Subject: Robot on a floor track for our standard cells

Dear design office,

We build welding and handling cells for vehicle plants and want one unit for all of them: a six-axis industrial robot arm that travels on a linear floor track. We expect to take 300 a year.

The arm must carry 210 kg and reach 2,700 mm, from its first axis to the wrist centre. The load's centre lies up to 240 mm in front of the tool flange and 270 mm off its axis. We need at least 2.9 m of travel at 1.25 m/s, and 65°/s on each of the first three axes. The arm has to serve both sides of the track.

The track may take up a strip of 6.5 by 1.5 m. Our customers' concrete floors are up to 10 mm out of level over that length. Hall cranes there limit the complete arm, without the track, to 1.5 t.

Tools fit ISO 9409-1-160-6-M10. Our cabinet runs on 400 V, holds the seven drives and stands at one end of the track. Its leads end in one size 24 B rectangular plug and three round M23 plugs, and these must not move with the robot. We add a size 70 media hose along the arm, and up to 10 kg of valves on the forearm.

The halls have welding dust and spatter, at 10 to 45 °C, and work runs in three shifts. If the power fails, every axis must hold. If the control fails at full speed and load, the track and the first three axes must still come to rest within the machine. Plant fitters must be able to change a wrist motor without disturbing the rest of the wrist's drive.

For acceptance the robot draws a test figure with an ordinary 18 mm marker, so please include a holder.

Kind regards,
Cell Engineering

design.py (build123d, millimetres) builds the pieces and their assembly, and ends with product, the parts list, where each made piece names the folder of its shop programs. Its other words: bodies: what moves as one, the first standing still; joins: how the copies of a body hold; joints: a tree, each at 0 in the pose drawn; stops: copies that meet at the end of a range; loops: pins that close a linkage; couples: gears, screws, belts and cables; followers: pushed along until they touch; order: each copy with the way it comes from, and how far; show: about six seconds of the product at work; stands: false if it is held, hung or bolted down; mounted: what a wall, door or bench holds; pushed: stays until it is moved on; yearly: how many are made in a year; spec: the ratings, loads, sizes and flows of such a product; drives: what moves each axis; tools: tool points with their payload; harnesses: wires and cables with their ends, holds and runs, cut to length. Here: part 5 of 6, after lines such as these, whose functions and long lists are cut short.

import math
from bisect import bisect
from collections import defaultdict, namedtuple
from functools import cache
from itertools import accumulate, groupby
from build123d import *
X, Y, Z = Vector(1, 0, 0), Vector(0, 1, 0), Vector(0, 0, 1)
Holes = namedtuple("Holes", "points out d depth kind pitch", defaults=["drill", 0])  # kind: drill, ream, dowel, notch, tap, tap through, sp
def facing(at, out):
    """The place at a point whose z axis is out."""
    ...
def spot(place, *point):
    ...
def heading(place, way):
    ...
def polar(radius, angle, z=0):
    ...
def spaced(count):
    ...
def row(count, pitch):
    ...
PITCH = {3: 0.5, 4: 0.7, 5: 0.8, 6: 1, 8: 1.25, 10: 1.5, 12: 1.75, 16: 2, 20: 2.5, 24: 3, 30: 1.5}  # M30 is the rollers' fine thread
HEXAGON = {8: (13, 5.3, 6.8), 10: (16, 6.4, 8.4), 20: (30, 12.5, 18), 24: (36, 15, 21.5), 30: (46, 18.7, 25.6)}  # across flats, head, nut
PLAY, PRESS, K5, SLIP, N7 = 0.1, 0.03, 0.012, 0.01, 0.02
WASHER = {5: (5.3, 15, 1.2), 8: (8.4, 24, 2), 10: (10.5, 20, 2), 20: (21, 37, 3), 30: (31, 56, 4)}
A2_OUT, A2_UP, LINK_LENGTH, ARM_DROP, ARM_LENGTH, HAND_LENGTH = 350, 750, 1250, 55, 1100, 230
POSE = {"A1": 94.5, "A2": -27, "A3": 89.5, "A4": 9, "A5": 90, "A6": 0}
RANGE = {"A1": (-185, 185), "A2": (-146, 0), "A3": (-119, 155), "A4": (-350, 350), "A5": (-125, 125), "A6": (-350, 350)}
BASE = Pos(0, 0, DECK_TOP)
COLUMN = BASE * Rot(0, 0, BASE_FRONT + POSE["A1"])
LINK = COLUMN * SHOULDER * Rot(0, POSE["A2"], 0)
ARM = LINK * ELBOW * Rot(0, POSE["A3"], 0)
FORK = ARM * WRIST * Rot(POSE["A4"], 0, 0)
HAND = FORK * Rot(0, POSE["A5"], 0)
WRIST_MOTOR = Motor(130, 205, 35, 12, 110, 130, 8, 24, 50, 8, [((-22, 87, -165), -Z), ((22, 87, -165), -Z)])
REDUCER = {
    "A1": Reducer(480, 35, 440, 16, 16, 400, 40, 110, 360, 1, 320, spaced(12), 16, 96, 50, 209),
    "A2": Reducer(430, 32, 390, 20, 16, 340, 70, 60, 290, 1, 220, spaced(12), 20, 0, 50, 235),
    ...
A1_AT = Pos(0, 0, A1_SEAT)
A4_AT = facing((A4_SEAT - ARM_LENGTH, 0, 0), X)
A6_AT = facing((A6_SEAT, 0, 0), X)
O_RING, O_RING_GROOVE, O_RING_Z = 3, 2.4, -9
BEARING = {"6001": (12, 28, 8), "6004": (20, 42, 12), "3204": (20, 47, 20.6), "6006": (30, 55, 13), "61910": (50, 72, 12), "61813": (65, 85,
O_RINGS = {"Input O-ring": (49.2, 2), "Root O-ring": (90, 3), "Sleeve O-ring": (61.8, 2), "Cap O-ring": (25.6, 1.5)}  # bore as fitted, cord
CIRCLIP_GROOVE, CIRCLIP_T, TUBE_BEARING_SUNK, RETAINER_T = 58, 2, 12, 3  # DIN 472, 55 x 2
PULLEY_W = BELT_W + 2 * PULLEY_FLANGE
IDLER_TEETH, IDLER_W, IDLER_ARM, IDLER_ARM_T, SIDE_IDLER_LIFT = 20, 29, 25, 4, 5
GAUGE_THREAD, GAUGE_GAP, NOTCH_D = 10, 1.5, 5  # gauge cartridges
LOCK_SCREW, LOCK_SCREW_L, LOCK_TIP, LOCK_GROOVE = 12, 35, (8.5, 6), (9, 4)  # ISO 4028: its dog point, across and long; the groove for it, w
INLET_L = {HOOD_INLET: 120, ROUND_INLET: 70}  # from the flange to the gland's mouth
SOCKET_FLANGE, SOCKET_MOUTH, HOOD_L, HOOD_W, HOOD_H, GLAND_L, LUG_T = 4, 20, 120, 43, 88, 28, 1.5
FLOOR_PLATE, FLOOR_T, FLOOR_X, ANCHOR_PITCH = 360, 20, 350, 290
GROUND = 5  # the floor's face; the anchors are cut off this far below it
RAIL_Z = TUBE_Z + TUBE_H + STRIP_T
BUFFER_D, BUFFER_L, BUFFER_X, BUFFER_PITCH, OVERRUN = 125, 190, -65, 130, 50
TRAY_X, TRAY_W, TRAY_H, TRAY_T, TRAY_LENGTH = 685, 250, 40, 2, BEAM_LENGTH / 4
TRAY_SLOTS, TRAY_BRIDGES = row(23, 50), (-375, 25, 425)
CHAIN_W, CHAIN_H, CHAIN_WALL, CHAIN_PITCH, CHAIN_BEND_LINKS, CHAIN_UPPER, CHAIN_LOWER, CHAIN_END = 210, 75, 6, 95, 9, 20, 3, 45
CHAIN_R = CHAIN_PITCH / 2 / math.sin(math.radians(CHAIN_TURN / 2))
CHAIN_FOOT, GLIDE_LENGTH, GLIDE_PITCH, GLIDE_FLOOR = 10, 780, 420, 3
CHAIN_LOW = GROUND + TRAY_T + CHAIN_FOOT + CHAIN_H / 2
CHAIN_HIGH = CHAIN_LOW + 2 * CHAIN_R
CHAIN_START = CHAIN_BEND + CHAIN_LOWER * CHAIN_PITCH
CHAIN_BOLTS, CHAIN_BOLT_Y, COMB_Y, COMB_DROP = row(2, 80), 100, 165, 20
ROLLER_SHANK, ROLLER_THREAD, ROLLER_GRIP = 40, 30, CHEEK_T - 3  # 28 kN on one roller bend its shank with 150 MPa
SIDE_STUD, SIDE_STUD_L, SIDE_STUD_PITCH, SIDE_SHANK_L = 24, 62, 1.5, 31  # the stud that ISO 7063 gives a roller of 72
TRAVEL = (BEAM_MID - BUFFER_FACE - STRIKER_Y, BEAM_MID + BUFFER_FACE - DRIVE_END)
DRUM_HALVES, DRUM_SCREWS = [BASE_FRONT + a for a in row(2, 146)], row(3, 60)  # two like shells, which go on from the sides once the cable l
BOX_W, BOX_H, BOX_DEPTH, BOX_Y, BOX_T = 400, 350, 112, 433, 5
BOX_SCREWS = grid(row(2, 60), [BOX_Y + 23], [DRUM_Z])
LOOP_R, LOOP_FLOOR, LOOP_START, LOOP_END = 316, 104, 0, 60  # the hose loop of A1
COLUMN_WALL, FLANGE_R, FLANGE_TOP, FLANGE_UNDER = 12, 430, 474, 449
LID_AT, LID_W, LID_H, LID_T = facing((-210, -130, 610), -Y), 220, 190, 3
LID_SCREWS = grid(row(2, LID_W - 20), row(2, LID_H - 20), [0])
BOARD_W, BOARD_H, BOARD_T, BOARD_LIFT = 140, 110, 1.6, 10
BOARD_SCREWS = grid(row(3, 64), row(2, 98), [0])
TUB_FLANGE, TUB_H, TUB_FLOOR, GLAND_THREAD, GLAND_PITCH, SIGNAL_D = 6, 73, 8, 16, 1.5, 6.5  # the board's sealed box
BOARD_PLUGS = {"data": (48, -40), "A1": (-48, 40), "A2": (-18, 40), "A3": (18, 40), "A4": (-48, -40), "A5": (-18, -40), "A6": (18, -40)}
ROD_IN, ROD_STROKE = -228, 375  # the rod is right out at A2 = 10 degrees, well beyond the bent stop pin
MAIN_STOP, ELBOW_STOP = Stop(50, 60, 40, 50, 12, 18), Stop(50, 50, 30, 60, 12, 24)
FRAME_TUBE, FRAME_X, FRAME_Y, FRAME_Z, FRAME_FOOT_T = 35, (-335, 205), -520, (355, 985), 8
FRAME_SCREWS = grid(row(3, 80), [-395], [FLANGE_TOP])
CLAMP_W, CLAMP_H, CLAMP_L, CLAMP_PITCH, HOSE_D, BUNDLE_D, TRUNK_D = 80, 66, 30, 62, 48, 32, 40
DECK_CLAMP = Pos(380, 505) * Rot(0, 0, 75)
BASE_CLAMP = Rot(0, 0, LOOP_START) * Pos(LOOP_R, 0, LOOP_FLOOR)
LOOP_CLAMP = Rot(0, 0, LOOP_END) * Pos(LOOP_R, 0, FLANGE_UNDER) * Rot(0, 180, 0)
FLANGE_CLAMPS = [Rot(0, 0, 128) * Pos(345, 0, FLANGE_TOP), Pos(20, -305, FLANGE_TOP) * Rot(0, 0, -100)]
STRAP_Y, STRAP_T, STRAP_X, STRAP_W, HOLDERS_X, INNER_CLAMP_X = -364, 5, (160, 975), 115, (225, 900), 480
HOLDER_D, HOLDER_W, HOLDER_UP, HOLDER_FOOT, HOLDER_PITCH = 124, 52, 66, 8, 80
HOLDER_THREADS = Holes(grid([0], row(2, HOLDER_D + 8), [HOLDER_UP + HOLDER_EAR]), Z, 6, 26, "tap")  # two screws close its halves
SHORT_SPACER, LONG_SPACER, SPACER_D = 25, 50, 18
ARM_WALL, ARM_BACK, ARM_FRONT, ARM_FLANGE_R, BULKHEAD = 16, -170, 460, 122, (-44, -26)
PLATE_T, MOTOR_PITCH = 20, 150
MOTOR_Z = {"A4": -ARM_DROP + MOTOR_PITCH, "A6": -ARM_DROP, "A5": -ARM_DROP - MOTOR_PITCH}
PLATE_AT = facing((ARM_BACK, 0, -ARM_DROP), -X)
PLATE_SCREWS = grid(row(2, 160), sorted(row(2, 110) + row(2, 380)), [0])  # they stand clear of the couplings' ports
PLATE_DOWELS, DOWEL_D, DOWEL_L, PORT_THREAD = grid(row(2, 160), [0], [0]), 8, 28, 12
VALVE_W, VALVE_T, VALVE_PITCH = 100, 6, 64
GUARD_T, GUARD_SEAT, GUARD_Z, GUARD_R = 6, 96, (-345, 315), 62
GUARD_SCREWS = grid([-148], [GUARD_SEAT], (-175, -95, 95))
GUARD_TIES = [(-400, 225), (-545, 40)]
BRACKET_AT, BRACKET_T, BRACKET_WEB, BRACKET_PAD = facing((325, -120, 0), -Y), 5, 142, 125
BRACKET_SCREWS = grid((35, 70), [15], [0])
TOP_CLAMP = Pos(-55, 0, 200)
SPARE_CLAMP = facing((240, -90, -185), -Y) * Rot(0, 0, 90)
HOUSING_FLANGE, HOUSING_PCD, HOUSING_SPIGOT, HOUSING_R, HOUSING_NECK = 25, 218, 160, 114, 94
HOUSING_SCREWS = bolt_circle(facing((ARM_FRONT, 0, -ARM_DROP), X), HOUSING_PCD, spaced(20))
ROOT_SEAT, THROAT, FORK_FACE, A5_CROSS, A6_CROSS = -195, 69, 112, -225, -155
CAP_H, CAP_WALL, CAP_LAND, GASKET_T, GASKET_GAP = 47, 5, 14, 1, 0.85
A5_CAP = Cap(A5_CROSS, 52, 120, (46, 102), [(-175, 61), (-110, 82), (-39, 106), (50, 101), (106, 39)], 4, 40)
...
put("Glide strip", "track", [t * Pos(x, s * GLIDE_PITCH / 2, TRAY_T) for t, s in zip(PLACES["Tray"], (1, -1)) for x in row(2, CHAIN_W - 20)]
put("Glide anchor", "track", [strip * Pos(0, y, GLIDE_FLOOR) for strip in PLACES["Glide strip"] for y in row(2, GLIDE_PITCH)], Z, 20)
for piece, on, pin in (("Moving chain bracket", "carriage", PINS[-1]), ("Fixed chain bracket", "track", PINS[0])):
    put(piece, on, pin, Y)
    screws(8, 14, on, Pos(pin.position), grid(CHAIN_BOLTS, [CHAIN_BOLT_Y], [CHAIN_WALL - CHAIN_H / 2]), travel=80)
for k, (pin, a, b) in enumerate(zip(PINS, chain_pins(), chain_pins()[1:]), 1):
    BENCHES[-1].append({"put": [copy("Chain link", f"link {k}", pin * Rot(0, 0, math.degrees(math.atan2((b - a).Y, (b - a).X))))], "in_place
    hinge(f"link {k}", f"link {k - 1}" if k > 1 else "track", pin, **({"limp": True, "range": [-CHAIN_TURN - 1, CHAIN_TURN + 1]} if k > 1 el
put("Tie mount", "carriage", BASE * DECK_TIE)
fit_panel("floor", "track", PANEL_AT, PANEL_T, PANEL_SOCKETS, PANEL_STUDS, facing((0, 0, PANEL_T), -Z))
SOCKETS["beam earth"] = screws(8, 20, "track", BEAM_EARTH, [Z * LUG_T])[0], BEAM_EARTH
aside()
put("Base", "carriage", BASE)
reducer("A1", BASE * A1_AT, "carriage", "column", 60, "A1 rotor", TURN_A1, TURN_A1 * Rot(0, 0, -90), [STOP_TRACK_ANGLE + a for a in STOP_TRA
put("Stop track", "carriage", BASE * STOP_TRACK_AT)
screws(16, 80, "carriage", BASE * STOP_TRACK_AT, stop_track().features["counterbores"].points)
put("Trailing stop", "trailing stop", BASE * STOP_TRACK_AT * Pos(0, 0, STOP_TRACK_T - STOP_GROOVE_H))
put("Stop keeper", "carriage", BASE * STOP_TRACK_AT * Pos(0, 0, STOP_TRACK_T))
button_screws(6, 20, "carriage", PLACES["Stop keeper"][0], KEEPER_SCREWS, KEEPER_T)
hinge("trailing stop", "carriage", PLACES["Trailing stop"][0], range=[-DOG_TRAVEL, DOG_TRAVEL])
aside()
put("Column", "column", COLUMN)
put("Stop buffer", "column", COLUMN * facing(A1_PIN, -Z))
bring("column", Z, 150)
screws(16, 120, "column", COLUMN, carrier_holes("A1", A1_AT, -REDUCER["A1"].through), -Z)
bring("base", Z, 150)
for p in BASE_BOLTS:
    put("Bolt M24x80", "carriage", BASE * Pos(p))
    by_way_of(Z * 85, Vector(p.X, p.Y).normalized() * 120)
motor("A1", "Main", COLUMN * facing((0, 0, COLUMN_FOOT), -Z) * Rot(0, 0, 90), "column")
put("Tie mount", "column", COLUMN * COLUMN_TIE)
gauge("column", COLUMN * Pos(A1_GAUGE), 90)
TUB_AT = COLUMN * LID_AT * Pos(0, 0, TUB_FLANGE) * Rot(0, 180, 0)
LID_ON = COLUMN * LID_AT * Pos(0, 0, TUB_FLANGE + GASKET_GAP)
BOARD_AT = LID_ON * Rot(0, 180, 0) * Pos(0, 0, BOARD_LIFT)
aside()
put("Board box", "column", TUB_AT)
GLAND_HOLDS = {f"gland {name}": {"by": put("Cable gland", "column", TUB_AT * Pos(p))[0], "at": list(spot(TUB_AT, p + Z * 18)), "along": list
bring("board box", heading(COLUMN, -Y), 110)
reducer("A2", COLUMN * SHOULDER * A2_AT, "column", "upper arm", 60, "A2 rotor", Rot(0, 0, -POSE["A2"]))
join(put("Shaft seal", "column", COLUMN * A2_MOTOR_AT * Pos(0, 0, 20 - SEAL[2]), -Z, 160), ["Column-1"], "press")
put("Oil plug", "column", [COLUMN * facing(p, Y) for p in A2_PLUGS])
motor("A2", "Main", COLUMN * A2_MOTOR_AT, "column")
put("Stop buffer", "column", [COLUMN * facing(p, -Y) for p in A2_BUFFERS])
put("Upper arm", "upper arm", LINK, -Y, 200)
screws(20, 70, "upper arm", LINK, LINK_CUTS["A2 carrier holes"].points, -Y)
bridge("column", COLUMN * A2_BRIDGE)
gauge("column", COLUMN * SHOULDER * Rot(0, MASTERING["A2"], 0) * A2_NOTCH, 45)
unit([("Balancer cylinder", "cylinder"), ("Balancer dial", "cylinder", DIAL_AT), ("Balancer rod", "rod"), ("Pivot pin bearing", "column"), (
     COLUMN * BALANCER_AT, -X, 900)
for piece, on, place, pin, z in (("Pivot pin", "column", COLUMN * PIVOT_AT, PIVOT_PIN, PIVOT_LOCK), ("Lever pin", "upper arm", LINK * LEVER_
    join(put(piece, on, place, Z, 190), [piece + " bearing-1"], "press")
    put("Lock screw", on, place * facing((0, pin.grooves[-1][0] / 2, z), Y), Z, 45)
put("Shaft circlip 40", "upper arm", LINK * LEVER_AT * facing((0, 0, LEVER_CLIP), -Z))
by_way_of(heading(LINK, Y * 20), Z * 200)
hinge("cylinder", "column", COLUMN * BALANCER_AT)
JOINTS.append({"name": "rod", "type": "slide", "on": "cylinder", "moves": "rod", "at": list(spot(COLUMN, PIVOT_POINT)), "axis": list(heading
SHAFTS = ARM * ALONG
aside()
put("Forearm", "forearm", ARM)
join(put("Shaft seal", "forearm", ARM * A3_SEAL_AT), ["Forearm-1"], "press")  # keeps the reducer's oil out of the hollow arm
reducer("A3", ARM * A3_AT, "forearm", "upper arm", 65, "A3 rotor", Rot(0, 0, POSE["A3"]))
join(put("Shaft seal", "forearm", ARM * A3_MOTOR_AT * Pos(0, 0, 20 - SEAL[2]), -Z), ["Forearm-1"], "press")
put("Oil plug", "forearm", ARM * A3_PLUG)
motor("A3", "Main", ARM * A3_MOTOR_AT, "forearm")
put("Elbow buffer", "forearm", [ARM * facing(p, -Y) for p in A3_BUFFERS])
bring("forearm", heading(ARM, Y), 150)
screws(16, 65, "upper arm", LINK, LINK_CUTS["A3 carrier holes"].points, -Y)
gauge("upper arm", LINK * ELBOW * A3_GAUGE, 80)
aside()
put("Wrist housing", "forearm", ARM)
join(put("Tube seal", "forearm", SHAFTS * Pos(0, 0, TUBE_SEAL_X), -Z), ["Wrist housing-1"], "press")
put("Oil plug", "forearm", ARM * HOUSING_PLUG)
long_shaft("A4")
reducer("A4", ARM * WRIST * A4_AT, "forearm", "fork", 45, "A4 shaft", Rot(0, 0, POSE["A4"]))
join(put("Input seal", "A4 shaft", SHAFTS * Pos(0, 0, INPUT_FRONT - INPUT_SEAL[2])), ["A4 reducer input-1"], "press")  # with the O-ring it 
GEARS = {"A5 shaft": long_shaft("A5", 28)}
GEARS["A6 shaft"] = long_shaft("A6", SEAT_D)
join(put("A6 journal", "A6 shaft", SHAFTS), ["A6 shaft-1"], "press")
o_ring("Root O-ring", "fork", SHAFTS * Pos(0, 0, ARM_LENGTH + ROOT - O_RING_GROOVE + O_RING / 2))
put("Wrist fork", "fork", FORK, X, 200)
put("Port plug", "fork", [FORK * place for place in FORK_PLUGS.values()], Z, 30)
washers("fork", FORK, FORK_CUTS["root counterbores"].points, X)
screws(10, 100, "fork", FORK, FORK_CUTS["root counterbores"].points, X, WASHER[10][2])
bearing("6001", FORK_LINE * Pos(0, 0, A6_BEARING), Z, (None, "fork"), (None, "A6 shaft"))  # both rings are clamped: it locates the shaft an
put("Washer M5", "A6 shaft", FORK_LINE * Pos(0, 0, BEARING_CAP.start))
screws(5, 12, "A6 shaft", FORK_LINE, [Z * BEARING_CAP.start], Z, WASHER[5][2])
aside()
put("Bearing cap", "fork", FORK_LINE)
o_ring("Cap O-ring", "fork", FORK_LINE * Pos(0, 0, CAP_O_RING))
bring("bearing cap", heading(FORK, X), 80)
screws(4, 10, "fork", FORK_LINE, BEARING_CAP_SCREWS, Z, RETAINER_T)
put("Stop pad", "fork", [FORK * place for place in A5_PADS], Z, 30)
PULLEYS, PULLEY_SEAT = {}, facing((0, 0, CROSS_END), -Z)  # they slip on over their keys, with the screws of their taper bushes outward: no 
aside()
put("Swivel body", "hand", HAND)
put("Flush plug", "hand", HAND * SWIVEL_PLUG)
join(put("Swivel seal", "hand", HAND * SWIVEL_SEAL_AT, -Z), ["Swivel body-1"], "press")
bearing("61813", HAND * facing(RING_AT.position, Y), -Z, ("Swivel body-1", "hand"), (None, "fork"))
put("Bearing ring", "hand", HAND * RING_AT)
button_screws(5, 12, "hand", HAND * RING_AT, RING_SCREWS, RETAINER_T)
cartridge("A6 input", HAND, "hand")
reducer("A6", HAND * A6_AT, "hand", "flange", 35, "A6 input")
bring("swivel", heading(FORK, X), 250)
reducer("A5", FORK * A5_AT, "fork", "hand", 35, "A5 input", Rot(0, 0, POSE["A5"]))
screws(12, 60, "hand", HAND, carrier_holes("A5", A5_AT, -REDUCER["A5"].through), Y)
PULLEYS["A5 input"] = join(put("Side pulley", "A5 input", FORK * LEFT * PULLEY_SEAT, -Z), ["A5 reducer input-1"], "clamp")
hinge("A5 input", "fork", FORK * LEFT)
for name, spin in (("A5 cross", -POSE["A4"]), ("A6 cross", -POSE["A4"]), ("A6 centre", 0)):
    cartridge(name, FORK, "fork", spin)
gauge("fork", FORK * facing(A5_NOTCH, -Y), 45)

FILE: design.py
for axis, side, drive, cap in (("A5", LEFT, "A5 input", A5_CAP), ("A6", RIGHT, "A6 centre", A6_CAP)):
    tensioner(f"{axis} side idler", "fork", FORK * SIDE_IDLERS[axis], f"{axis} side belt", f"{axis} cross", PULLEYS[f"{axis} cross"], "Side tensioner spacer", SIDE_IDLER_LIFT, 25)
    belt(f"{axis} side belt", "fork", FORK * side * Pos(0, 0, PULLEY_Z), f"{axis} cross", drive, PULLEYS[f"{axis} cross"] + PULLEYS[drive])
    put(f"{axis} gasket", "fork", FORK * side * Pos(0, 0, FORK_FACE))
    put(f"{axis} belt cover", "fork", FORK * side * Pos(0, 0, FORK_FACE + GASKET_GAP))
    screws(6, 25, "fork", FORK * side, cap_screws(cap, FORK_FACE + GASKET_GAP + CAP_LAND))
TOOL = HAND * SLEEVES["A6 input"] * Rot(0, 0, POSE["A6"])
put("Tool flange", "flange", TOOL)
screws(10, 25, "flange", TOOL, FLANGE_HOLES["carrier holes"].points, travel=60)
put("Pen bar", "flange", TOOL * Pos(0, 0, HAND_LENGTH))
screws(10, 25, "flange", TOOL * Pos(0, 0, HAND_LENGTH), PEN_BAR.features["screw holes"].points)
put("Marker", "flange", TOOL * Pos(0, 0, HAND_LENGTH))
put("Set screw", "flange", TOOL * facing(((PEN_D - PLAY) / 2 + 10, 0, HAND_LENGTH + PEN_BAR_T / 2), X), Z, 15)
bridge("fork", FORK * A4_BRIDGE)
gauge("fork", FORK * facing(A4_NOTCH, -Y), 25)
bridge("hand", HAND * A6_BRIDGE)
gauge("hand", HAND * SLEEVES["A6 input"] * facing(A6_NOTCH, X), 25)
bring("wrist", heading(ARM, X), 620)
for p, a in zip(HOUSING_SCREWS, spaced(20)):  # laid into the neck from the side
    washers("forearm", ARM, [p + X * HOUSING_FLANGE], X)
    by_way_of(heading(SHAFTS, Z * 10), heading(SHAFTS, polar(60, a)))
    screws(10, 50, "forearm", ARM, [p], X, HOUSING_FLANGE + WASHER[10][2])
    by_way_of(heading(SHAFTS, Z * 51), heading(SHAFTS, polar(60, a)))

# ---- the wrist's belts and motors behind the elbow. Pulleys and couplings slip on and are clamped or keyed, so that the wrist comes off without a press.
# Each pulley shaft stands in two bearings of its own, which an end screw clamps: the belts are tensioned as they run, and a motor is changed without touching them.
bearing("61910", SHAFTS * Pos(0, 0, BULKHEAD[0]), -Z, ("Forearm-1", "forearm"), (None, "A4 shaft"))
put("Spacer ring 50x6", "A4 shaft", SHAFTS * Pos(0, 0, BELT_PLANE["A4"] + PULLEY_W), -Z, 150)
MOTOR_LINE = {axis: ARM * facing((0, 0, z), X) for axis, z in MOTOR_Z.items()}
DRIVEN = {"A4": ("A4 pulley shaft-1", "A4 rotor"), "A5": ("A5 pulley shaft-1", "A5 rotor"), "A6": ("A6 shaft-1", "A6 shaft")}
for axis in ("A4", "A5"):
    aside()
    put(f"{axis} pulley shaft", f"{axis} rotor", MOTOR_LINE[axis])
    bearing("3204", MOTOR_LINE[axis] * Pos(0, 0, BULKHEAD[0]), Z, ("Forearm-1", "forearm"), DRIVEN[axis])
    put("Spacer ring 20x30", f"{axis} rotor", MOTOR_LINE[axis] * Pos(0, 0, TAIL_BEARING - TAIL_SPACER))
    bearing("6004", MOTOR_LINE[axis] * Pos(0, 0, TAIL_BEARING), Z, (None, "forearm"), DRIVEN[axis])
    put("Washer M8", f"{axis} rotor", MOTOR_LINE[axis] * Pos(0, 0, TAIL_END))
    screws(8, 20, f"{axis} rotor", MOTOR_LINE[axis], [Z * TAIL_END], Z, WASHER[8][2])
    bring(f"{axis} pulley shaft", heading(SHAFTS, -Z), 160)
put("Bearing plate", "forearm", SHAFTS * Pos(0, 0, BULKHEAD[0] - RETAINER_T), -Z, 150)
screws(6, 20, "forearm", SHAFTS * Pos(0, 0, BULKHEAD[0]), RETAINER_SCREWS, -Z, RETAINER_T)
join(key("A4 shaft", SHAFTS, *LONG_KEYS["A4"][1]), ["A4 shaft-1"], "press")
by_way_of(heading(SHAFTS, X * 8), heading(SHAFTS, Z * -150))
for axis, bore, screw in (("A4", 50, 25), ("A5", 28, 60)):
    name, (shaft, rotor), plane = f"{axis} shaft", DRIVEN[axis], Pos(0, 0, BELT_PLANE[axis])
    driven = put(f"Rear pulley {bore}", name, SHAFTS * plane, -Z, 150)
    if axis == "A4":
        put("Shaft circlip 50", name, SHAFTS * facing((0, 0, A4_CLIP), -Z), Z, 150)
    else:
        join(driven, [name + "-1"], "clamp")
    driver = join(put("Motor pulley", rotor, MOTOR_LINE[axis] * plane, -Z, 150), [shaft], "clamp")
    tensioner(f"{axis} rear idler", "forearm", ARM * REAR_IDLERS[axis] * Pos(0, 0, RETAINER_T), "Rear belt", rotor, driver, "Tensioner spacer", BELT_PLANE["A4"] - BELT_PLANE[axis], screw)
    belt("Rear belt", "forearm", ARM * REAR_BELTS[axis] * plane, rotor, name, driver + driven)
    hinge(name, "fork" if axis == "A5" else "forearm", SHAFTS)  # the controller turns the A5 and A6 motors with A4, so their shafts count from the fork
couplings = {axis: join(put("Coupling", rotor, MOTOR_LINE[axis] * Pos(0, 0, COUPLING_X), -Z), [shaft], "clamp") for axis, (shaft, rotor) in DRIVEN.items()}
join(put("Plate dowel", "forearm", [ARM * PLATE_AT * Pos(p - Z * DOWEL_L / 2) for p in PLATE_DOWELS]), ["Forearm-1"], "press")
put("Motor plate", "forearm", ARM * PLATE_AT)
washers("forearm", ARM * PLATE_AT, [p + Z * PLATE_T for p in PLATE_SCREWS], Z)
screws(10, 45, "forearm", ARM * PLATE_AT, PLATE_SCREWS, Z, PLATE_T + WASHER[10][2])
for axis, line in MOTOR_LINE.items():
    motor(axis, "Wrist", line * Rot(0, 0, -90) * Pos(0, 0, ARM_BACK - PLATE_T), "forearm", DRIVEN[axis][1], 90)
    join(couplings[axis], MOTORS[axis][0][1:], "clamp")
put("Port plug", "forearm", [ARM * facing(p, Y) for p in ARM_PORTS + [spot(PLATE_AT, p) for p in motor_plate().features["ports"].points]], Z, 20)

# ---- the motors' guard, to which the harness is tied
put("Long spacer", "forearm", [ARM * facing(p, Y) for p in GUARD_SCREWS])
put("Motor guard", "forearm", ARM * GUARD_AT, -Z, 250)
screws(8, 70, "forearm", ARM, GUARD_SCREWS, Y, LONG_SPACER + GUARD_T)
clamp("forearm", ARM * SPARE_CLAMP)

# ---- The arm's harness is laid now, while base, board box and upper arm are open. The two halves of each clamp are then closed round it, and the covers go on last.
HOLDS = {}
for name, on, place in (("base", "carriage", BASE * BASE_CLAMP), ("loop", "column", COLUMN * LOOP_CLAMP)):
    HOLDS[name] = clamp(on, place, piece="Trunk clamp", side=Vector(place.position.X, place.position.Y) / 2)
HOLDS["left"], HOLDS["right"] = (clamp("column", COLUMN * c, piece=piece) for c, piece in zip(FLANGE_CLAMPS, ("Trunk clamp", "Hose clamp")))
# The inner clamp is closed on a bight of the hose that is drawn out through the upper arm's window
aside()
put("Holder plate", "upper arm", LINK * STRAP_AT)
button_screws(6, 8, "upper arm", LINK * STRAP_AT, STRAP_SPARES)
put("Long spacer", "upper arm", [LINK * facing(p, Y) for p in clamp_holes(INNER_CLAMP, -LONG_SPACER)])
HOLDS["inner"] = clamp("upper arm", LINK * INNER_CLAMP, 130)
put("Nut M8", "upper arm", [LINK * facing(p, -Y) for p in clamp_holes(INNER_CLAMP, -LONG_SPACER - STRAP_T)])
strap_steps = BENCHES.pop()
put("Short spacer", "upper arm", [LINK * facing(p, -Y) for p in LINK_CUTS["spacer faces"].points])
BENCHES.append(strap_steps)
bring("holder plate", heading(LINK, -Y), 150)
for x in HOLDERS_X:
    holder("upper arm", LINK * STRAP_AT * Pos(x, 0, STRAP_T), 50)
aside()
put("Hose bracket", "forearm", ARM * BRACKET_AT)
web, top = (ARM * BRACKET_AT * fold(BRACKET_BENDS[:n], BRACKET_T) for n in (1, 2))
HOLDS["bracket"] = clamp("forearm", web * BRACKET_CLAMP)
holder("forearm", top * BRACKET_HOLDER, 25)
put("Nut M8", "forearm", [web * Pos(p) for p in clamp_holes(BRACKET_CLAMP, -BRACKET_T)], Z, 15)
put("Nut M8", "forearm", [top * Pos(spot(BRACKET_HOLDER, x, 0, -BRACKET_T)) for x in row(2, HOLDER_PITCH)], Z, 15)
bring("hose bracket", heading(ARM, -Y), 80)
screws(8, 20, "forearm", ARM * BRACKET_AT, BRACKET_SCREWS, Z, BRACKET_T)
HOLDS["top"] = clamp("forearm", ARM * TOP_CLAMP, piece="Cable clamp")
put("Long spacer", "forearm", [ARM * Pos(p) for p in VALVE_SCREWS])
put("Valve rail", "forearm", ARM * VALVE_AT)
screws(8, 70, "forearm", ARM, VALVE_SCREWS, Z, LONG_SPACER + VALVE_T)
put("Lid gasket", "column", COLUMN * LID_AT * Pos(0, 0, TUB_FLANGE))
aside()
put("Board lid", "column", LID_ON)
put("Standoff", "column", [BOARD_AT * Pos(p - Z * BOARD_LIFT) for p in BOARD_SCREWS])
put("Resolver board", "column", BOARD_AT)
screws(3, 6, "column", BOARD_AT, BOARD_SCREWS, Z, BOARD_T)
bring("board", heading(COLUMN, -Y), 60)
button_screws(6, 20, "column", LID_ON, LID_SCREWS, LID_T)  # low heads: the counterbalance swings past them
aside()
put("Connector box", "carriage", BASE * BOX_AT)
fit_panel("base", "carriage", BASE * BOX_AT, BOX_T, BOX_SOCKETS, BOX_STUDS)
socket, seat = SOCKETS["base motors"]

join(put("Side-entry hood", "carriage", seat, -Z, 30), [socket], "clamp")  # by the socket's levers
bring("connector box", Y, 100)
by_way_of(Y * 130, Z * 450)
screws(8, 20, "carriage", BASE, BOX_SCREWS, Z, BOX_T)
for half in (BASE * Rot(0, 0, a) for a in DRUM_HALVES):
    put("Drum", "carriage", half)
    by_way_of(heading(half, X * 200), Y * -1000)
    for p in DRUM_HOLES["screw holes"].points:
        screws(6, 12, "carriage", half, [p], Vector(p.X, p.Y).normalized())
aside()
bars = put("Frame bar", "column", [COLUMN * Pos(sum(FRAME_X) / 2, FRAME_Y, z) * Rot(0, 0, 90) for z in (FRAME_Z[0], FLANGE_TOP + FRAME_FOOT_T, FRAME_Z[1] - FRAME_TUBE)])
join(put("Frame post", "column", [COLUMN * Pos(x, FRAME_Y + FRAME_TUBE / 2, sum(FRAME_Z) / 2) * UPRIGHT for x in FRAME_X]), bars, "weld")
join(put("Frame foot", "column", COLUMN * Pos(0, 0, FLANGE_TOP), Y), bars[1:2], "weld")
for post in PLACES["Frame post"]:
    button_screws(6, 8, "column", post, FRAME_POST.features["corner threads"].points)
bring("tube frame", heading(COLUMN, -Y), 100)
screws(12, 30, "column", COLUMN, FRAME_SCREWS, Z, FRAME_FOOT_T)
HOLDS["deck"] = clamp("carriage", BASE * DECK_CLAMP, piece="Trunk clamp")  # closed on the track's harness

# ---- the seven axes
inner_joints = JOINTS[:]
JOINTS[:] = [{"name": "E1", "type": "slide", "on": "track", "moves": "carriage", "at": [0, 0, RAIL_Z], "axis": [0, 1, 0], "range": [TRAVEL[0] + OVERRUN, TRAVEL[1] - OVERRUN]}]
CHAIN_OF_LINKS = ["carriage", "column", "upper arm", "forearm", "fork", "hand", "flange"]
for axis, on, moves, place in zip(POSE, CHAIN_OF_LINKS, CHAIN_OF_LINKS[1:], (COLUMN * A1_AT, LINK * LEFT, ARM * LEFT, FORK * A4_AT, HAND * LEFT, HAND * A6_AT)):
    hinge(axis, on, place, moves, range=[end - POSE[axis] for end in RANGE[axis]])
JOINTS += inner_joints


# ================================================================ wiring
# The cabinet, which is left out, plugs into the four inlets on the floor panel's outer face. It holds the seven drives, the brake outputs and the two-channel stop
# circuit, whose contactors cut the drives and let all brakes close.
#   600 V link, from the drives: E1, A1, A2 and A3 at 23 A (standstill torque) on 6 mm2; A4, A5 and A6 at 8.4 A on 1.5 mm2; motor cable, or E1's own
#   24 V brakes, 0.9 A each on a pair of their own: one output for A1 to A3, one for A4 to A6, one for E1
#   24 V logic, 0.3 A, fused at 0.5 A: data cable to the resolver board, with RS-422 both ways
#   resolvers and winding temperature sensors: A1 to A6 to the resolver board; E1 to the cabinet by its signal cable
#   earth: the cabinet's lead has a stud on the floor panel, and 16 mm2 go on from there to the base and to the beam; each motor cable's earth core lies
#   on the leading earth contact of its plugs: position 3 of the M23 (1 U, 2 V, 6 W, 4 and 5 brake), and the six terminals of the hood frame's earth bar
#   screens: on the plugs' shells, and on the glands of the board's box
#   hood: three modules of 3 x 40 A (1 to 9), two of 6 x 16 A (10 to 21) and one of 12 x 10 A for the brakes (22 to 33)
AXES = list(POSE)
DATA_NETS = ["+24V", "GND", "TX+", "TX-", "RX+", "RX-"]
PAIR_COLOURS = ["white", "brown", "green", "yellow", "grey", "pink", "blue", "red"]
POWER_CONTACT, HOOD_CONTACT = {"amps": 30, "mm2": 6}, {"amps": 40, "mm2": 6}


def resolver_nets(axis):
    return ["EXC+", "EXC-", f"{axis}_SIN", "VMID", f"{axis}_COS", "VMID", f"{axis}_TEMP", "GND"]


def power_cores(axis):
    """(net, pin of the hood, pin at the motor, colour, amps)"""
    n = AXES.index(axis) if axis in AXES else 0
    group, amps = n // 3, (23, 8.4)[n // 3]
    brake = f"BRAKE{group + 1}" if axis in AXES else "E1_BRAKE"
    cores = [(f"{axis}_{phase}", 3 * n + k, pin, colour, amps) for k, (phase, pin, colour) in enumerate(zip("UVW", (1, 2, 6), ("brown", "black", "grey")), 1)]
    cores += [("PE", f"PE{n + 1}", 3, "green-yellow", 0), (brake + "+", 22 + 2 * n, 4, "red 0.5 mm2", 0.9), (brake + "-", 23 + 2 * n, 5, "blue 0.5 mm2", 0.9)]
    return [[name, str(hood if axis in AXES else pin), str(pin), colour, amps] for name, hood, pin, colour, amps in cores]


def power_cable(axis, start):
    size, d = (1.5, 9.5) if MOTORS[axis][1] == WRIST_MOTOR else (6, 14)
    return {"kind": f"4x{size} + 2x0.5 screened robot cable 600 V", "d": d, "from": start, "to": f"{axis} power", "cores": power_cores(axis)}


def signal_cable(nets, start, end, colour):
    return {"kind": f"{len(nets)}x0.25 screened twisted-pair robot cable, {colour}", "d": 6.5, "from": start, "to": end,
            "cores": [[name, str(pin), str(pin), core, 0.3 if pin < 3 else 0.01] for pin, (name, core) in enumerate(zip(nets, PAIR_COLOURS), 1)]}


def at(place, *point):
    return [round(v, 2) for v in spot(place, *point)]


def way(place, *direction):
    return [round(v, 4) for v in heading(place, Vector(*direction).normalized())]


def motor_end(axis, kind):
    (stator, _), m, place = MOTORS[axis]
    point, out = m.sockets[kind == "signal"]
    return {f"{axis} {kind}": {"on": stator, "by": "M23 12" if kind == "signal" else "M23 6", "at": at(place, Vector(point) + out * SOCKET_REACH), "out": way(place, out), "keyed": "tagged, and cut to length"}
            | (POWER_CONTACT if kind == "power" else {})}


def socket_end(name, by, side):
    piece, place = SOCKETS[name]
    return {name: {"on": piece, "by": by, "at": at(place, 0, 0, SOCKET_MOUTH * side), "out": way(place, 0, 0, side)} | (HOOD_CONTACT | {"row": way(place, X)} if by == HOOD else POWER_CONTACT if "power" in name else {})
            | ({"after": piece} if side > 0 else {})}


def hood_end(name):
    piece, place = SOCKETS[name]
    gland = place * HOOD_GLAND
    return {name: {"on": piece, "drawn": "Side-entry hood-1", "by": HOOD, "at": at(gland, 0, 0, GLAND_L), "out": way(gland, Z)} | HOOD_CONTACT}


def inlet_end(name, by):
    piece, place = SOCKETS[f"floor {name}"]
    return {f"floor {name}": {"on": "Floor panel-1", "drawn": piece, "by": by, "at": at(place, 0, 0, INLET_L[PANEL_SOCKETS[name][0]]), "out": way(place, Z)}
            | (HOOD_CONTACT if by == HOOD else POWER_CONTACT if "power" in name else {})}


def earth_end(name, out):
    stud, place = SOCKETS[name]
    return {name: {"on": stud, "by": "ring M8", "at": at(place, 0, 0, 0), "out": way(place, out), "row": way(place, Z)}}


def board_end(name):
    """Jacket and screen end in the gland; the twisted cores go on to the plug."""
    return {f"board {name}": {"board": "Resolver board-1", "ref": f"J{list(BOARD_PLUGS).index(name) + 1}", "keyed": "tagged with the socket's number", "fitted_in_place": True},
            f"strip {name}": {"on": "Board box-1", "by": "strip", "at": at(TUB_AT, GLANDS[name] - Z * 2), "along": way(TUB_AT, -Z)}}


def board_cores(name):
    nets = DATA_NETS if name == "data" else resolver_nets(name)
    return [[net, f"strip {name}.{pin}", f"board {name}.{pin}", f"0.25 mm2 {core} flex", 0.3 if pin < 3 else 0.01] for pin, (net, core) in enumerate(zip(nets, PAIR_COLOURS), 1)]


def box_runs(name):
    return [run(f"gland {name}", 20, f"strip {name}"), run(f"strip {name}", BOX_RUN, f"board {name}", cover="twisted")]


def breakout(place, point, along, tie=None):
    return {"at": at(place, point), "along": way(place, along)} | ({"tie": tie} if tie else {})


def run(start, length, end, *points, **words):
    return {"via": [start, length, *points, end], **words}


def led(place, *points):
    return [at(place, p) for p in points]


HOSE, HOOD, FLOOR = "conduit 36", "heavy-duty 39", Pos()
LANE, TRAY_LANE = TRAY_X + 72, 105
TRAY_TIES = [(f"Tray-{n}", PLACES["Tray"][n - 1] * Pos(TRAY_LANE, y, TRAY_T + 24)) for n in (3, 4) for y in TRAY_BRIDGES][:5]
TRACK_HARNESS = {
    "name": "Track",
    "after": "@tube frame",
    "ends": inlet_end("motors", HOOD) | inlet_end("data", "M23 9") | inlet_end("E1 power", "M23 6") | inlet_end("E1 signal", "M23 12")
    | hood_end("base motors") | socket_end("base data", "M23 9", -1) | motor_end("E1", "power") | motor_end("E1", "signal")
    | earth_end("floor earth", Y) | earth_end("base earth", X),
    "holds": {**{f"tray {n}": breakout(place, (0, 0, 0), Y, on) for n, (on, place) in enumerate(TRAY_TIES, 1)},
              "fixed": breakout(FLOOR, (LANE, CHAIN_START + COMB_Y, CHAIN_LOW), -Y, "Fixed chain bracket-1"),
              "moving": breakout(FLOOR, (LANE, CHAIN_END + COMB_Y, CHAIN_HIGH), -Y, "Moving chain bracket-1"),
              "deck": HOLDS["deck"], "deck tie": breakout(BASE * DECK_TIE, (0, 0, TIE_MOUNT_H + 8), Y, "Tie mount-1")},
    "runs": [*[run(f"floor {name}", length, "tray 5") for name, length in (("motors", 460), ("data", 495), ("E1 power", 480), ("E1 signal", 485), ("earth", 630))],
             *[run(f"tray {n + 1}", 451 if n == 3 else 401, f"tray {n}", cover="ties") for n in (4, 3, 2, 1)], run("tray 1", 530, "fixed", cover="ties"),
             run("fixed", round((CHAIN_UPPER + CHAIN_LOWER) * CHAIN_PITCH + math.pi * CHAIN_R + 2 * COMB_Y), "moving", chain=True),
             run("moving", 535, "deck", cover="braid"),
             run("deck", 366, "base motors", *led(BASE, (180, 520, 72)), cover="braid"), run("deck", 475, "base data", *led(BASE, (210, 585, 80), (90, 600, 180))),
             run("deck", 275, "base earth", *led(BASE, (295, 505, 100))), run("deck", 535, "deck tie", cover="ties"), run("deck tie", 250, "E1 power"), run("deck tie", 245, "E1 signal")],
    "wires": [["PE", "floor earth.1", "base earth.1", "16 mm2 green-yellow flex"]],
    "cables": [{"kind": "10x6 + 9x1.5 + 12x0.5 screened chain cable 600 V, orange", "d": 28, "from": "floor motors", "to": "base motors",
                "cores": [["PE", "PE1", "PE1", "green-yellow", 0]]
                + [[name, pin, pin, colour + " 1.5 mm2" * (axis in AXES[3:] and "BRAKE" not in name), amps] for axis in AXES for name, pin, _, colour, amps in power_cores(axis) if name != "PE"]},
               signal_cable(DATA_NETS, "floor data", "base data", "violet"), power_cable("E1", "floor E1 power"), signal_cable(resolver_nets("E1"), "floor E1 signal", "E1 signal", "blue")]}

LOOP_BEND, LOOP_LOW, LOOP_HIGH = -119, LOOP_FLOOR + CLAMP_H / 2, FLANGE_UNDER - CLAMP_H / 2
A1_LOOP = ([polar(LOOP_R, a, LOOP_LOW) for a in range(LOOP_START - 25, LOOP_BEND - 1, -26)] + [polar(LOOP_R, LOOP_BEND - 26, (LOOP_LOW + LOOP_HIGH) / 2)]
           + [polar(LOOP_R, a, LOOP_HIGH) for a in range(LOOP_BEND, LOOP_END - 10, 25)])
GUARD_LANE = GUARD_SEAT + LONG_SPACER
GLAND_RUNS, BOX_RUN = {"data": 140, "A2": 145, "A3": 150, "A4": 150, "A5": 140, "A6": 135}, 135
ARM_HARNESS = {
    "name": "Arm",  # at the base its wires are crimped into the sockets' inserts; the ends name plugs
    "after": "Motor guard-1",
    "ends": socket_end("base motors", HOOD, 1) | socket_end("base data", "M23 9", 1) | board_end("data") | motor_end("A1", "power")
    | {name: end for axis in AXES[1:] for name, end in (board_end(axis) | motor_end(axis, "power") | motor_end(axis, "signal")).items()},
    "holds": {name: hold for name, hold in (HOLDS | GLAND_HOLDS).items() if name not in ("deck", "gland A1")} | {
        "rear": breakout(COLUMN, polar(355, 146, 512), polar(1, 236)), "window": breakout(COLUMN, (-205, 215, 665), -Y), "board": breakout(COLUMN, (-215, 80, 625), -Y),
        "A2": breakout(COLUMN * COLUMN_TIE, (0, 0, TIE_MOUNT_H + 10), Y, "Tie mount-2"),
        "guard 1": breakout(ARM, (GUARD_TIES[0][0], GUARD_LANE - 12, GUARD_TIES[0][1]), X, "Motor guard-1"), "guard 2": breakout(ARM, (GUARD_TIES[1][0], GUARD_LANE - 10, GUARD_TIES[1][1]), Z, "Motor guard-1")},
    "runs": [run("base motors", 465, "base", *led(BASE, (190, 260, 230)), cover="braid"), run("base data", 510, "base", *led(BASE, (110, 285, 205), (210, 230, 170))),
             run("base", 2260, "loop", *led(BASE, *A1_LOOP), cover="sleeve"),
             run("loop", 415, "left", *led(COLUMN, polar(LOOP_R + 8, 94, 462)), cover="sleeve"), run("left", 111, "rear", cover="sleeve"),
             run("rear", 485, "window", *led(COLUMN, (-370, 170, 555), (-370, 270, 620), (-270, 310, 660)), cover="braid"),
             run("window", 148, "board", cover="ties"), run("window", 176, "A1 power"), run("window", 270, "A2", *led(COLUMN, (-140, 285, 690)), cover="ties"),
             run("A2", 270, "A2 power"), run("A2", 285, "A2 signal"),
             *[run("board", length, f"gland {name}") for name, length in GLAND_RUNS.items()],
             *[inside for name in GLAND_RUNS for inside in box_runs(name)],
             run("rear", 825, "right", *led(COLUMN, *[polar(r, a, 515) for r, a in ((385, 170), (385, 195), (345, 225))]), cover=HOSE),
             run("right", 1040, "inner", at(COLUMN, 200, -370, 590), *led(LINK, (10, -320, 0), (140, -245, 0), (300, -260, 0)), cover=HOSE),
             run("inner", 1320, "bracket", *led(LINK, (800, -270, 0), (980, -295, 0), (1130, -375, 0)), *led(ARM, (50, -445, 20), (230, -415, 90)), cover=HOSE),
             run("bracket", 525, "top", *led(ARM, (240, -115, 120), (60, -100, 205)), cover="ties"),
             run("top", 430, "A3 power", *led(ARM, (-110, 150, 225), (-185, 230, 175))), run("top", 470, "A3 signal", *led(ARM, (-100, 180, 235), (-185, 275, 180))),
             run("top", 420, "guard 1", *led(ARM, (-150, 105, 240)), cover="braid"),
             run("guard 1", 300, "A4 power", at(ARM, -510, 105, 180)), run("guard 1", 280, "A4 signal", at(ARM, -520, 95, 150)), run("guard 1", 280, "guard 2", at(ARM, -510, 130, 180), cover="braid"),
             run("guard 2", 280, "A5 power"), run("guard 2", 330, "A5 signal"), run("guard 2", 148, "A6 power"), run("guard 2", 183, "A6 signal")],
    "wires": [core for name in GLAND_RUNS for core in board_cores(name)],

    "cables": [*[power_cable(axis, "base motors") for axis in AXES], signal_cable(DATA_NETS, "base data", "strip data", "violet"),
               *[signal_cable(resolver_nets(axis), f"strip {axis}", f"{axis} signal", "blue") for axis in AXES[1:]]]}
HARNESSES = [TRACK_HARNESS, ARM_HARNESS,
             {"name": "Beam earth", "ends": earth_end("floor bond", Y) | earth_end("beam earth", -Y), "wires": [["PE", "floor bond.1", "beam earth.1", "16 mm2 green-yellow flex"]],
              "runs": [run("floor bond", 260, "beam earth")]},
             {"name": "A1 resolver", "after": "Motor guard-1", "ends": board_end("A1") | motor_end("A1", "signal"), "holds": {"gland A1": GLAND_HOLDS["gland A1"]},
              "cables": [signal_cable(resolver_nets("A1"), "strip A1", "A1 signal", "blue")], "wires": board_cores("A1"),
              "runs": [*box_runs("A1"), run("gland A1", 425, "A1 signal", *led(COLUMN, (-165, 60, 700), (-140, 170, 685)))]}]

# ================================================================ the list of pieces
ORANGE, WHITE, BLACK, RUBBER, ZINC, DARK, STEEL, OILED = "#d2601a paint", "#e6e5e0 paint", "#161616 paint", "black rubber", "zinc steel", "blackened steel", "ground steel", "#3a3a3c steel"
S235, S355, SHEET, C45, CRMO = "mild steel S235", "structural steel S355", "steel DC01", "steel C45", "alloy steel 42CrMo4"
IRON, ALLOY, AL5052 = "ductile iron", "aluminium A356", "aluminium 5052-H32"
GEARBOX_NAME = "right-angle servo gearbox, 11 to 1, 900 N m"
BALANCER_NAME = f"hydropneumatic counterbalance cylinder, filled for 25 kN, {ROD_STROKE} stroke, two 1 litre accumulators, 300 bar, with gauge, sealed roller bearings in both eyes"
TENSIONER_NAME = "swing-arm belt tensioner with ball-bearing idler, HTD 5M, 20 teeth"
CHAIN_NAME = "energy chain 210 x 75, pitch 95, radius 275"
MADE = {
    "Floor plate": (S235, WHITE),
    "Levelling pad": (S235, "#5a5048 paint"),
    "Foot bar": (S355, WHITE),
    "Beam tube": (S355, WHITE),
    "Cross tube": (S355, WHITE),
    "Tread sheet": (S235, WHITE),
    "Rack seat start": (S355, WHITE),
    "Rack seat": (S355, WHITE),
    "Rack seat end": (S355, WHITE),
    "Rail seat start": (S355, WHITE),
    "Rail seat": (S355, WHITE),
    "Rail seat end": (S355, WHITE),
    "Rail": (C45, OILED),
    "Rack": (C45, OILED),
    "Pinion": ("case-hardening steel 16MnCr5", DARK),
    "Rail cover": (SHEET, WHITE),
    "End bar": (S355, WHITE),
    "Tray": (SHEET, ZINC),
    "Chain foot": (S235, ZINC),
    "Floor panel": (S235, ZINC),
    "Deck": (S355, WHITE),
    "Striker": (S355, WHITE),
    "Drive spacer": (S355, WHITE),
    "Drive plate": (S355, WHITE),
    "Carriage cheek": (IRON, WHITE),
    "Driver flange": (S235, WHITE),
    "Driver arm": (S235, WHITE),
    "Driver post": (S235, WHITE),
    "Driver shelf": (S235, WHITE),
    "Base": (IRON, ORANGE),
    "Drum": (SHEET, BLACK),
    "Connector box": (S355, BLACK),
    "Column": (IRON, ORANGE),
    "Board lid": (SHEET, BLACK),
    "Resolver board": ("FR4", "green plastic"),
    "Frame post": (S235, BLACK),
    "Frame bar": (S235, BLACK),
    "Frame foot": (S235, BLACK),
    "Pivot pin": (CRMO, DARK),
    "Lever pin": (CRMO, ORANGE),
    "Upper arm": (IRON, ORANGE),
    "Holder plate": (S235, "#2b2b2d paint"),
    "Forearm": (ALLOY, ORANGE),
    "Motor plate": ("aluminium 6061-T6", ORANGE),
    "Motor guard": (AL5052, BLACK),
    "Valve rail": (AL5052, "#4a4036 paint"),
    "Hose bracket": (S355, BLACK),
    "A4 shaft": (CRMO, DARK),
    "A5 shaft": ("case-hardening steel 16MnCr5", DARK),
    "A6 shaft": ("hardened shaft steel", STEEL),
    "A4 pulley shaft": (CRMO, DARK),
    "A5 pulley shaft": (CRMO, DARK),
    "Wrist housing": (ALLOY, ORANGE),
    "Wrist fork": (ALLOY, ORANGE),
    "Swivel body": (ALLOY, ORANGE),
    "Bearing sleeve": (C45, DARK),
    "Cross shaft": (CRMO, DARK),
    "A5 belt cover": (ALLOY, ORANGE),
    "A6 belt cover": (ALLOY, ORANGE),
    "A5 gasket": ("rubber NBR", "black rubber"),
    "A6 gasket": ("rubber NBR", "black rubber"),
    "Tool flange": (C45, ORANGE),
    "Pen bar": ("aluminium 6061-T6", "aluminium"),
    "Pinion guard": (SHEET, WHITE),
    "Fishplate": (SHEET, ZINC),
    "Side strip": (S235, "#5a5048 paint"),
    "Drive striker": (S355, WHITE),
    "Thrust bar": (S355, WHITE),
    "Cheek plate": (SHEET, "#8d8f90 paint"),
    "Stop track": (S355, DARK),
    "Trailing stop": (S355, DARK),
    "Board box": (ALLOY, BLACK),
    "Lid gasket": ("rubber NBR", RUBBER),
    "Bearing plate": (SHEET, ZINC),
    "Bearing ring": (SHEET, ZINC),
    "Bearing cap": (C45, DARK),
    "Gauge bridge": (S235, ORANGE),
    "A6 journal": (CRMO, DARK),
    "Stop keeper": (S355, ZINC),
}


def bought(name, finish, grams, material="steel", **more):
    return {"bought": name, "finish": finish, "grams": grams, "material": material, **more}


def tapped(*groups):
    return [{"male": False, "d": h.d, "pitch": PITCH[h.d], "from": list(p), "to": list(p - h.out * h.depth)} for h in groups for p in h.points]


def stud_thread(d, z0, z1, pitch=0):
    return [{"male": True, "d": d, "pitch": pitch or PITCH[d], "from": [0, 0, z0], "to": [0, 0, z1]}]


def stop_thread(pin):
    return stud_thread(pin.stud, -pin.socket, -pin.socket - pin.thread)


BOUGHT = {
    "Gearbox housing": bought(GEARBOX_NAME, BLACK, 52000, threads=tapped(GEARBOX_THREADS)),
    "Gearbox input": bought(GEARBOX_NAME, STEEL, 3200),
    "Gearbox output": bought(GEARBOX_NAME, STEEL, 7400, threads=tapped(PINION_THREAD)),
    "End washer": bought("washer DIN 440 R, 17.5 x 56 x 5", ZINC, 87),
    "Roller stud": bought("track roller 110 x 38 with eccentric stud 40, M30 x 1.5", STEEL, 1750, threads=stud_thread(ROLLER_THREAD, ROLLER_GRIP, 75)),
    "Roller ring": bought("track roller 110 x 38 with eccentric stud 40, M30 x 1.5", STEEL, 1950),
    "Side roller stud": bought("track roller 72 x 24 with eccentric stud M24 x 1.5", STEEL, 520, threads=stud_thread(SIDE_STUD, SIDE_SHANK_L, SIDE_STUD_L, SIDE_STUD_PITCH)),
    "Side roller ring": bought("track roller 72 x 24 with eccentric stud M24 x 1.5", STEEL, 530),
    "Rail brush": bought("rail brush in a holder, 97 x 44", "white plastic", 110, "PA6"),
    "End buffer": bought("cellular polyurethane crane buffer 125 x 190, 2 kJ, on a steel plate with stud M16", RUBBER, 1900, "foam", threads=stud_thread(16, 0, -32)),
    "Stop buffer": bought("bending stop pin, S355 core 40 in a polyurethane jacket 50 x 60, spigot 40 x 50, stud M12", RUBBER, 1120, threads=stop_thread(MAIN_STOP)),
    "Elbow buffer": bought("bending stop pin, S355 core 30 in a polyurethane jacket 50 x 50, spigot 30 x 60, stud M12", RUBBER, 700, threads=stop_thread(ELBOW_STOP)),
    "Stop pad": bought("polyurethane stop pad 22 x 12 on a steel plate with stud M6", RUBBER, 18, "TPU", threads=stud_thread(6, 0, -7)),
    "Floor anchor": bought("chemical anchor M16 with washer and nut", ZINC, 125, threads=stud_thread(16, 0, -FLOOR_T - GROUND)),
    "Tray anchor": bought("hexagon-head concrete screw 8", ZINC, 9, threads=stud_thread(8, 0, -TRAY_T - GROUND)),
    "Glide anchor": bought("hexagon-head concrete screw 8, long", ZINC, 10, threads=stud_thread(8, 0, -GLIDE_FLOOR - TRAY_T - GROUND)),
    "Chain link": bought(CHAIN_NAME, "#262626 plastic", 310, "PA6-GF30"),
    "Moving chain bracket": bought(CHAIN_NAME, "#262626 plastic", 640, "PA6-GF30"),
    "Fixed chain bracket": bought(CHAIN_NAME, "#262626 plastic", 640, "PA6-GF30"),
    "Glide strip": bought("polyamide glide bar 30 x 9 x 780, with two counterbored holes", "black plastic", 235, "PA6"),
    "Tie mount": bought("cable tie saddle 22 x 22 with stud M8", "black plastic", 8, "PA6", threads=stud_thread(8, 0, -12)),
    "Trunk clamp": bought("two-part block clamp with rubber insert, bore 40", "black plastic", 150, "PA6"),
    "Cable clamp": bought("two-part block clamp with rubber insert, bore 32", "black plastic", 160, "PA6"),
    "Balancer cylinder": bought(BALANCER_NAME, BLACK, 35000),
    "Balancer dial": bought(BALANCER_NAME, WHITE, 8, "aluminium"),
    "Pivot pin bearing": bought(BALANCER_NAME, STEEL, 2000),
    "Lever pin bearing": bought(BALANCER_NAME, STEEL, 430),
    "Balancer rod": bought(BALANCER_NAME, BLACK, 8000),
    "Locating pin": {"bought": "ISO2338 20x60"},
    "Flat-sided pin": bought("flat-sided (diamond) locating pin 20 x 60 with collar, shank p6, hardened and ground", STEEL, 128),
    "Lock screw": bought("dog-point set screw ISO 4028, M12 x 35", DARK, 23, threads=stud_thread(LOCK_SCREW, LOCK_SCREW_L, LOCK_TIP[1] + 1)),
    "Shaft circlip 40": bought("shaft circlip DIN 471 40 x 1.75", DARK, 6, "spring steel", flexible=True),
    "Shaft circlip 50": bought("shaft circlip DIN 471 50 x 2", DARK, 10, "spring steel", flexible=True),
    "Input seal": bought("rotary shaft seal 35 x 45 x 7, type A, FKM", RUBBER, 11, "rubber FKM"),
    "Carrier seal": bought("rotary shaft seal 35 x 55 x 8, type A, FKM", RUBBER, 24, "rubber FKM"),
    "Inner seal": bought("rotary shaft seal 15 x 21 x 5, type A, FKM", RUBBER, 2, "rubber FKM"),
    "Rear seal race": bought("hardened and ground inner ring 30 x 35 x 13", STEEL, 25, "bearing steel"),
    "Front seal race": bought("hardened and ground inner ring 30 x 35 x 20", STEEL, 39, "bearing steel"),
    "Shaft seal": bought("rotary shaft seal 50 x 72 x 8, type A, FKM", RUBBER, 37, "rubber FKM"),
    "Tube seal": bought("rotary shaft seal 55 x 72 x 8, type A, FKM", RUBBER, 32, "rubber FKM"),
    "Swivel seal": bought("rotary shaft seal 65 x 80 x 8, type A, FKM", RUBBER, 32, "rubber FKM"),
    "Cross seal": bought("rotary shaft seal 25 x 42 x 7, type A, FKM", RUBBER, 14, "rubber FKM"),
    "Seal ring": bought("hardened and ground inner ring 20 x 25 x 10", STEEL, 14, "bearing steel"),
    "Circlip": bought("bore circlip DIN 472 55 x 2", DARK, 8, "spring steel", flexible=True),
    "Small needle bearing": bought("drawn cup needle bearing HK1512, 15 x 21 x 12", STEEL, 11, "bearing steel"),
    "Cable gland": bought("EMC brass cable gland M16 x 1.5, cable 5 to 9 mm, IP68", "nickel", 28, "brass", threads=stud_thread(GLAND_THREAD, 0, -7, GLAND_PITCH)),
    "Port plug": bought("screw plug M12 with sealing ring", ORANGE, 17, threads=stud_thread(PORT_THREAD, 0, -12)),
    "Plate dowel": {"bought": "ISO2338 8x28"},
    "Needle bearing": bought("sealed needle bearing HK3016-2RS, 30 x 37 x 16", STEEL, 31, "bearing steel"),
    "Steady bush": bought("wrapped composite bush 15 x 17 x 15", "bronze", 6),
    "Spacer ring 20x4": bought("spacer ring 20 x 26 x 4", STEEL, 7),
    "Spacer ring 20x30": bought("spacer ring 20 x 26 x 30", STEEL, 50),
    "Spacer ring 50x6": bought("spacer ring 50 x 56 x 6", STEEL, 23),
    "Tensioner arm": bought(TENSIONER_NAME, ZINC, 70),
    "Tensioner wheel": bought(TENSIONER_NAME, STEEL, 95),
    "Tensioner spacer": bought("spacer sleeve 9 x 18 x 35", ZINC, 52),
    "Side tensioner spacer": bought("spacer sleeve 9 x 18 x 5", ZINC, 7),
    "Key": bought("parallel key DIN6885 A 5 x 5 x 16, steel C45", STEEL, 2.93, C45),
    "Key 8x5": bought("parallel key DIN6885-3 A 8 x 5 x 18, steel C45", STEEL, 5, C45),
    "Key 14x6": bought("parallel key DIN6885-3 A 14 x 6 x 25, steel C45", STEEL, 14, C45),
    "Coupling": bought("metal bellows coupling 66 x 67, 60 N m, with clamp hubs, bores 24 (keyed) and 15", "aluminium", 400, "aluminium"),
    "Mitre gear 14": bought("mitre gear module 2.5, 24 teeth, hardened and ground, keyed bore 14", STEEL, 280),
    "Mitre gear 28": bought("mitre gear module 2.5, 24 teeth, hardened and ground, bore 28 with a low keyway 8", STEEL, 200),
    "Motor pulley": bought("flanged timing pulley HTD 5M, 56 teeth, 25 mm belt, with taper clamp bush 1210, bore 28", STEEL, 1300),
    "Rear pulley 28": bought("timing pulley HTD 5M, 56 teeth, 25 mm belt, with taper clamp bush 1210, bore 28", STEEL, 1250),
    "Rear pulley 50": bought("timing pulley HTD 5M, 56 teeth, 25 mm belt, bore 50 H7 with a low keyway 14", STEEL, 850),
    "Cross pulley": bought("flanged timing pulley HTD 5M, 40 teeth, 25 mm belt, with keyed taper clamp bush 1108, bore 14", STEEL, 630),
    "Side pulley": bought("timing pulley HTD 5M, 40 teeth, 25 mm belt, with keyed taper clamp bush 1108, bore 14", STEEL, 610),
    "Rear belt": bought("high-power timing belt HTD 5M, 25 wide, endless, 580 long", RUBBER, 50, "rubber", flexible=True),
    "A5 side belt": bought("high-power timing belt HTD 5M, 25 wide, endless, 650 long", RUBBER, 55, "rubber", flexible=True),
    "A6 side belt": bought("high-power timing belt HTD 5M, 25 wide, endless, 510 long", RUBBER, 43, "rubber", flexible=True),
    "Hose holder": bought("ball-joint hose holder, size 70", "#6f9c1e plastic", 420, "PA6", threads=tapped(HOLDER_THREADS)),
    "Holder ball": bought("ball-joint hose holder, size 70", "#6b2420 plastic", 120, "PA6"),
    "Hose clamp": bought("two-part block clamp for corrugated hose 36", "black plastic", 135, "PA6"),
    "Short spacer": bought("spacer sleeve 9 x 18 x 25", ZINC, 37),
    "Long spacer": bought("spacer sleeve 9 x 18 x 50", ZINC, 75),
    "Oil plug": bought("magnetic oil plug M16 with sealing ring", ORANGE, 30, threads=stud_thread(16, 0, -12)),
    "Flush plug": bought("magnetic hexagon socket plug DIN 906, M24 x 1.5, with thread sealant", ORANGE, 35, threads=stud_thread(FLUSH_PLUG[0], 0, -FLUSH_PLUG[2], FLUSH_PLUG[1])),
    "Standoff": bought("hexagon standoff M3 x 10, male and female", "brass", 2, "brass", threads=stud_thread(3, 0, -LID_T) + tapped(Holes([Z * BOARD_LIFT], Z, 3, 7))),
    "Hood socket": bought("heavy-duty bulkhead connector 24 B with clamp levers for its hood, modular frame with leading earth, 9 x 40 A and 12 x 16 A at 690 V, 12 x 10 A", "grey paint", 340, "aluminium"),
    "Hood inlet": bought("heavy-duty panel feed-through connector 24 B, IP65, closed housing with cable gland and clamp levers, male modules with leading earth, 9 x 40 A and 12 x 16 A at 690 V, 12 x 10 A", "grey paint", 720, "aluminium"),
    "Round inlet": bought("M23 cable coupling connector with square flange and cable gland, IP67", "nickel", 140, "brass"),
    "Side-entry hood": bought("heavy-duty hood plug 24 B, side entry with cable gland, modular frame with leading earth, 9 x 40 A and 12 x 16 A at 690 V, 12 x 10 A", "grey paint", 480, "aluminium"),
    "Round socket": bought("M23 bulkhead connector with square flange", "nickel", 70, "brass"),
    "Set screw": {"bought": "ISO4026 M5x10"},
    "Marker": bought("whiteboard marker 18 x 140", "#9fb5ad plastic", 18, "PP"),
    "Bolt M20x50": {"bought": "ISO4017 M20x50", "finish": WHITE},
    "Jack screw": {"bought": "ISO4017 M20x50", "finish": WHITE},
    "Jack nut": {"bought": "ISO4032 M20", "finish": WHITE},
    "Button screw M5x12": {"bought": "ISO7380 M5x12"},
    "Button screw M5x16": {"bought": "ISO7380 M5x16"},
    "Button screw M6x8": {"bought": "ISO7380 M6x8", "finish": ZINC},
    "Button screw M6x20": {"bought": "ISO7380 M6x20"},
    "Button screw M6x25": {"bought": "ISO7380 M6x25", "finish": ZINC},
    "Washer M5": bought("large washer ISO 7093, 5.3 x 15 x 1.2", ZINC, 1.5),
    "Washer M8": bought("large washer ISO 7093, 8.4 x 24 x 2, 300 HV", ZINC, 6),
    "Washer M10": {"bought": "ISO7089 M10"},
    "Washer M20": {"bought": "ISO7089 M20"},
    "Washer M30": bought("washer 31 x 56 x 4, 300 HV", ZINC, 54),
    "Bolt M20x45": {"bought": "ISO4017 M20x45"},
    "Bolt M24x80": {"bought": "ISO4017 M24x80"},
    "Nut M8": {"bought": "ISO4032 M8"},
    "Nut M10": {"bought": "ISO4032 M10"},
    "Nut M24": {"bought": "ISO4032 M24x1.5"},
    "Nut M30": bought("hexagon nut ISO 8673, M30 x 1.5", DARK, 230, threads=tapped(Holes([Z * HEXAGON[30][2]], Z, 30, HEXAGON[30][2]))),
}
BOUGHT |= {name: {"bought": f"ISO4762 M{d}x{length}"} for name, (d, length) in SCREWS.items()}
for size in ("M12x65", "M10x50", "M8x45", "M8x35", "M6x45", "M6x25", "M16x65", "M20x70"):  # painted with the castings
    BOUGHT["Screw " + size]["finish"] = ORANGE
BOUGHT["Screw M16x60"]["finish"] = DARK
for kind, rating, grams in (("Main", "6 kW, 14 A, 3000 rpm, 32 N m at standstill", 27000), ("Wrist", "2.3 kW, 5.6 A, 3000 rpm, 11 N m at standstill", 12000)):
    name = f"AC servo motor 400 V, {rating}, with resolver and 24 V holding brake"
    BOUGHT |= {f"{kind} motor stator": bought(name, BLACK, 0.75 * grams), f"{kind} motor rotor": bought(name, STEEL, 0.25 * grams)}
for (axis, r), torque, kg, shaft in zip(REDUCER.items(), (7000, 7000, 4400, 1250, 1100, 600), (125, 96, 50, 17, 13.5, 9), (1.7, 2.6, 3.6, 1.1, 0.4, 0.4)):
    name = f"cycloidal reducer {r.od}, {r.ratio} to 1, {torque} N m, with main bearings and lip seal"
    for part, mass, finish in (("case", 0.36 * kg, BLACK if axis in ("A1", "A2") else ORANGE), ("carrier", 0.64 * kg - shaft, DARK), ("input", shaft, STEEL)):
        BOUGHT[f"{axis} reducer {part}"] = bought(name, finish, round(1000 * mass))
    BOUGHT[f"{axis} reducer carrier"]["threads"] = tapped(*carrier_threads(axis))
    BOUGHT[f"{axis} O-ring"] = bought(f"O-ring {r.body - 5} x {O_RING}, NBR", RUBBER, r.body // 35, "rubber NBR")
for piece, (bore, cord) in O_RINGS.items():
    BOUGHT[piece] = bought(f"O-ring {int(bore)} x {cord}, FKM", RUBBER, round(bore * cord ** 2 / 210, 1), "rubber FKM")
for length in (25, 45, 80, 90, 135):
    BOUGHT[f"Gauge cartridge {length}"] = bought(f"mastering gauge cartridge M10 x {length}, with sprung pin, cap and pre-applied thread lock", DARK, round(18 + 0.55 * length), threads=stud_thread(GAUGE_THREAD, length, 4))
for size, (bore, outside, width) in BEARING.items():
    for part in ("outer", "inner"):
        BOUGHT[f"Bearing {size} {part} ring"] = bought(f"sealed {'double-row ' * (size == '3204')}ball bearing {size}-2RS C3, {bore} x {outside} x {width}", STEEL, round((outside ** 2 - bore ** 2) * width / 480), "bearing steel")

def copies(piece, shape):
    return [place * shape for place in PLACES[piece]]


if __name__ == "__main__":
    assembly = Compound(children=[
        *copies("Floor plate", make_floor_plate()),  # Floor plate
        *copies("Levelling pad", make_levelling_pad()),  # Levelling pad
        *copies("Foot bar", make_foot_bar()),  # Foot bar
        *copies("Beam tube", make_beam_tube()),  # Beam tube
        *copies("Cross tube", make_cross_tube()),  # Cross tube
        *copies("Tread sheet", make_tread_sheet()),  # Tread sheet
        *copies("Rack seat start", make_rack_seat(0)),  # Rack seat start
        *copies("Rack seat", make_rack_seat(1)),  # Rack seat
        *copies("Rack seat end", make_rack_seat(2)),  # Rack seat end
        *copies("Rail seat start", make_rail_seat(0)),  # Rail seat start
        *copies("Rail seat", make_rail_seat(1)),  # Rail seat
        *copies("Rail seat end", make_rail_seat(2)),  # Rail seat end
        *copies("Rail", make_rail()),  # Rail
        *copies("Rack", make_rack()),  # Rack
        *copies("Pinion", make_pinion()),  # Pinion
        *copies("Rail cover", make_rail_cover()),  # Rail cover
        *copies("End bar", make_end_bar()),  # End bar
        *copies("Tray", make_tray()),  # Tray
        *copies("Chain foot", make_chain_foot()),  # Chain foot
        *copies("Floor panel", make_floor_panel()),  # Floor panel
        *copies("Deck", make_deck()),  # Deck
        *copies("Striker", make_striker()),  # Striker
        *copies("Drive spacer", make_drive_spacer()),  # Drive spacer
        *copies("Drive plate", make_drive_plate()),  # Drive plate
        *copies("Carriage cheek", make_carriage_cheek()),  # Carriage cheek
        *copies("Driver flange", make_driver_flange()),  # Driver flange
        *copies("Driver arm", make_driver_arm()),  # Driver arm
        *copies("Driver post", make_driver_post()),  # Driver post
        *copies("Driver shelf", make_driver_shelf()),  # Driver shelf
        *copies("Base", make_base()),  # Base
        *copies("Drum", make_drum()),  # Drum
        *copies("Connector box", make_connector_box()),  # Connector box
        *copies("Column", make_column()),  # Column
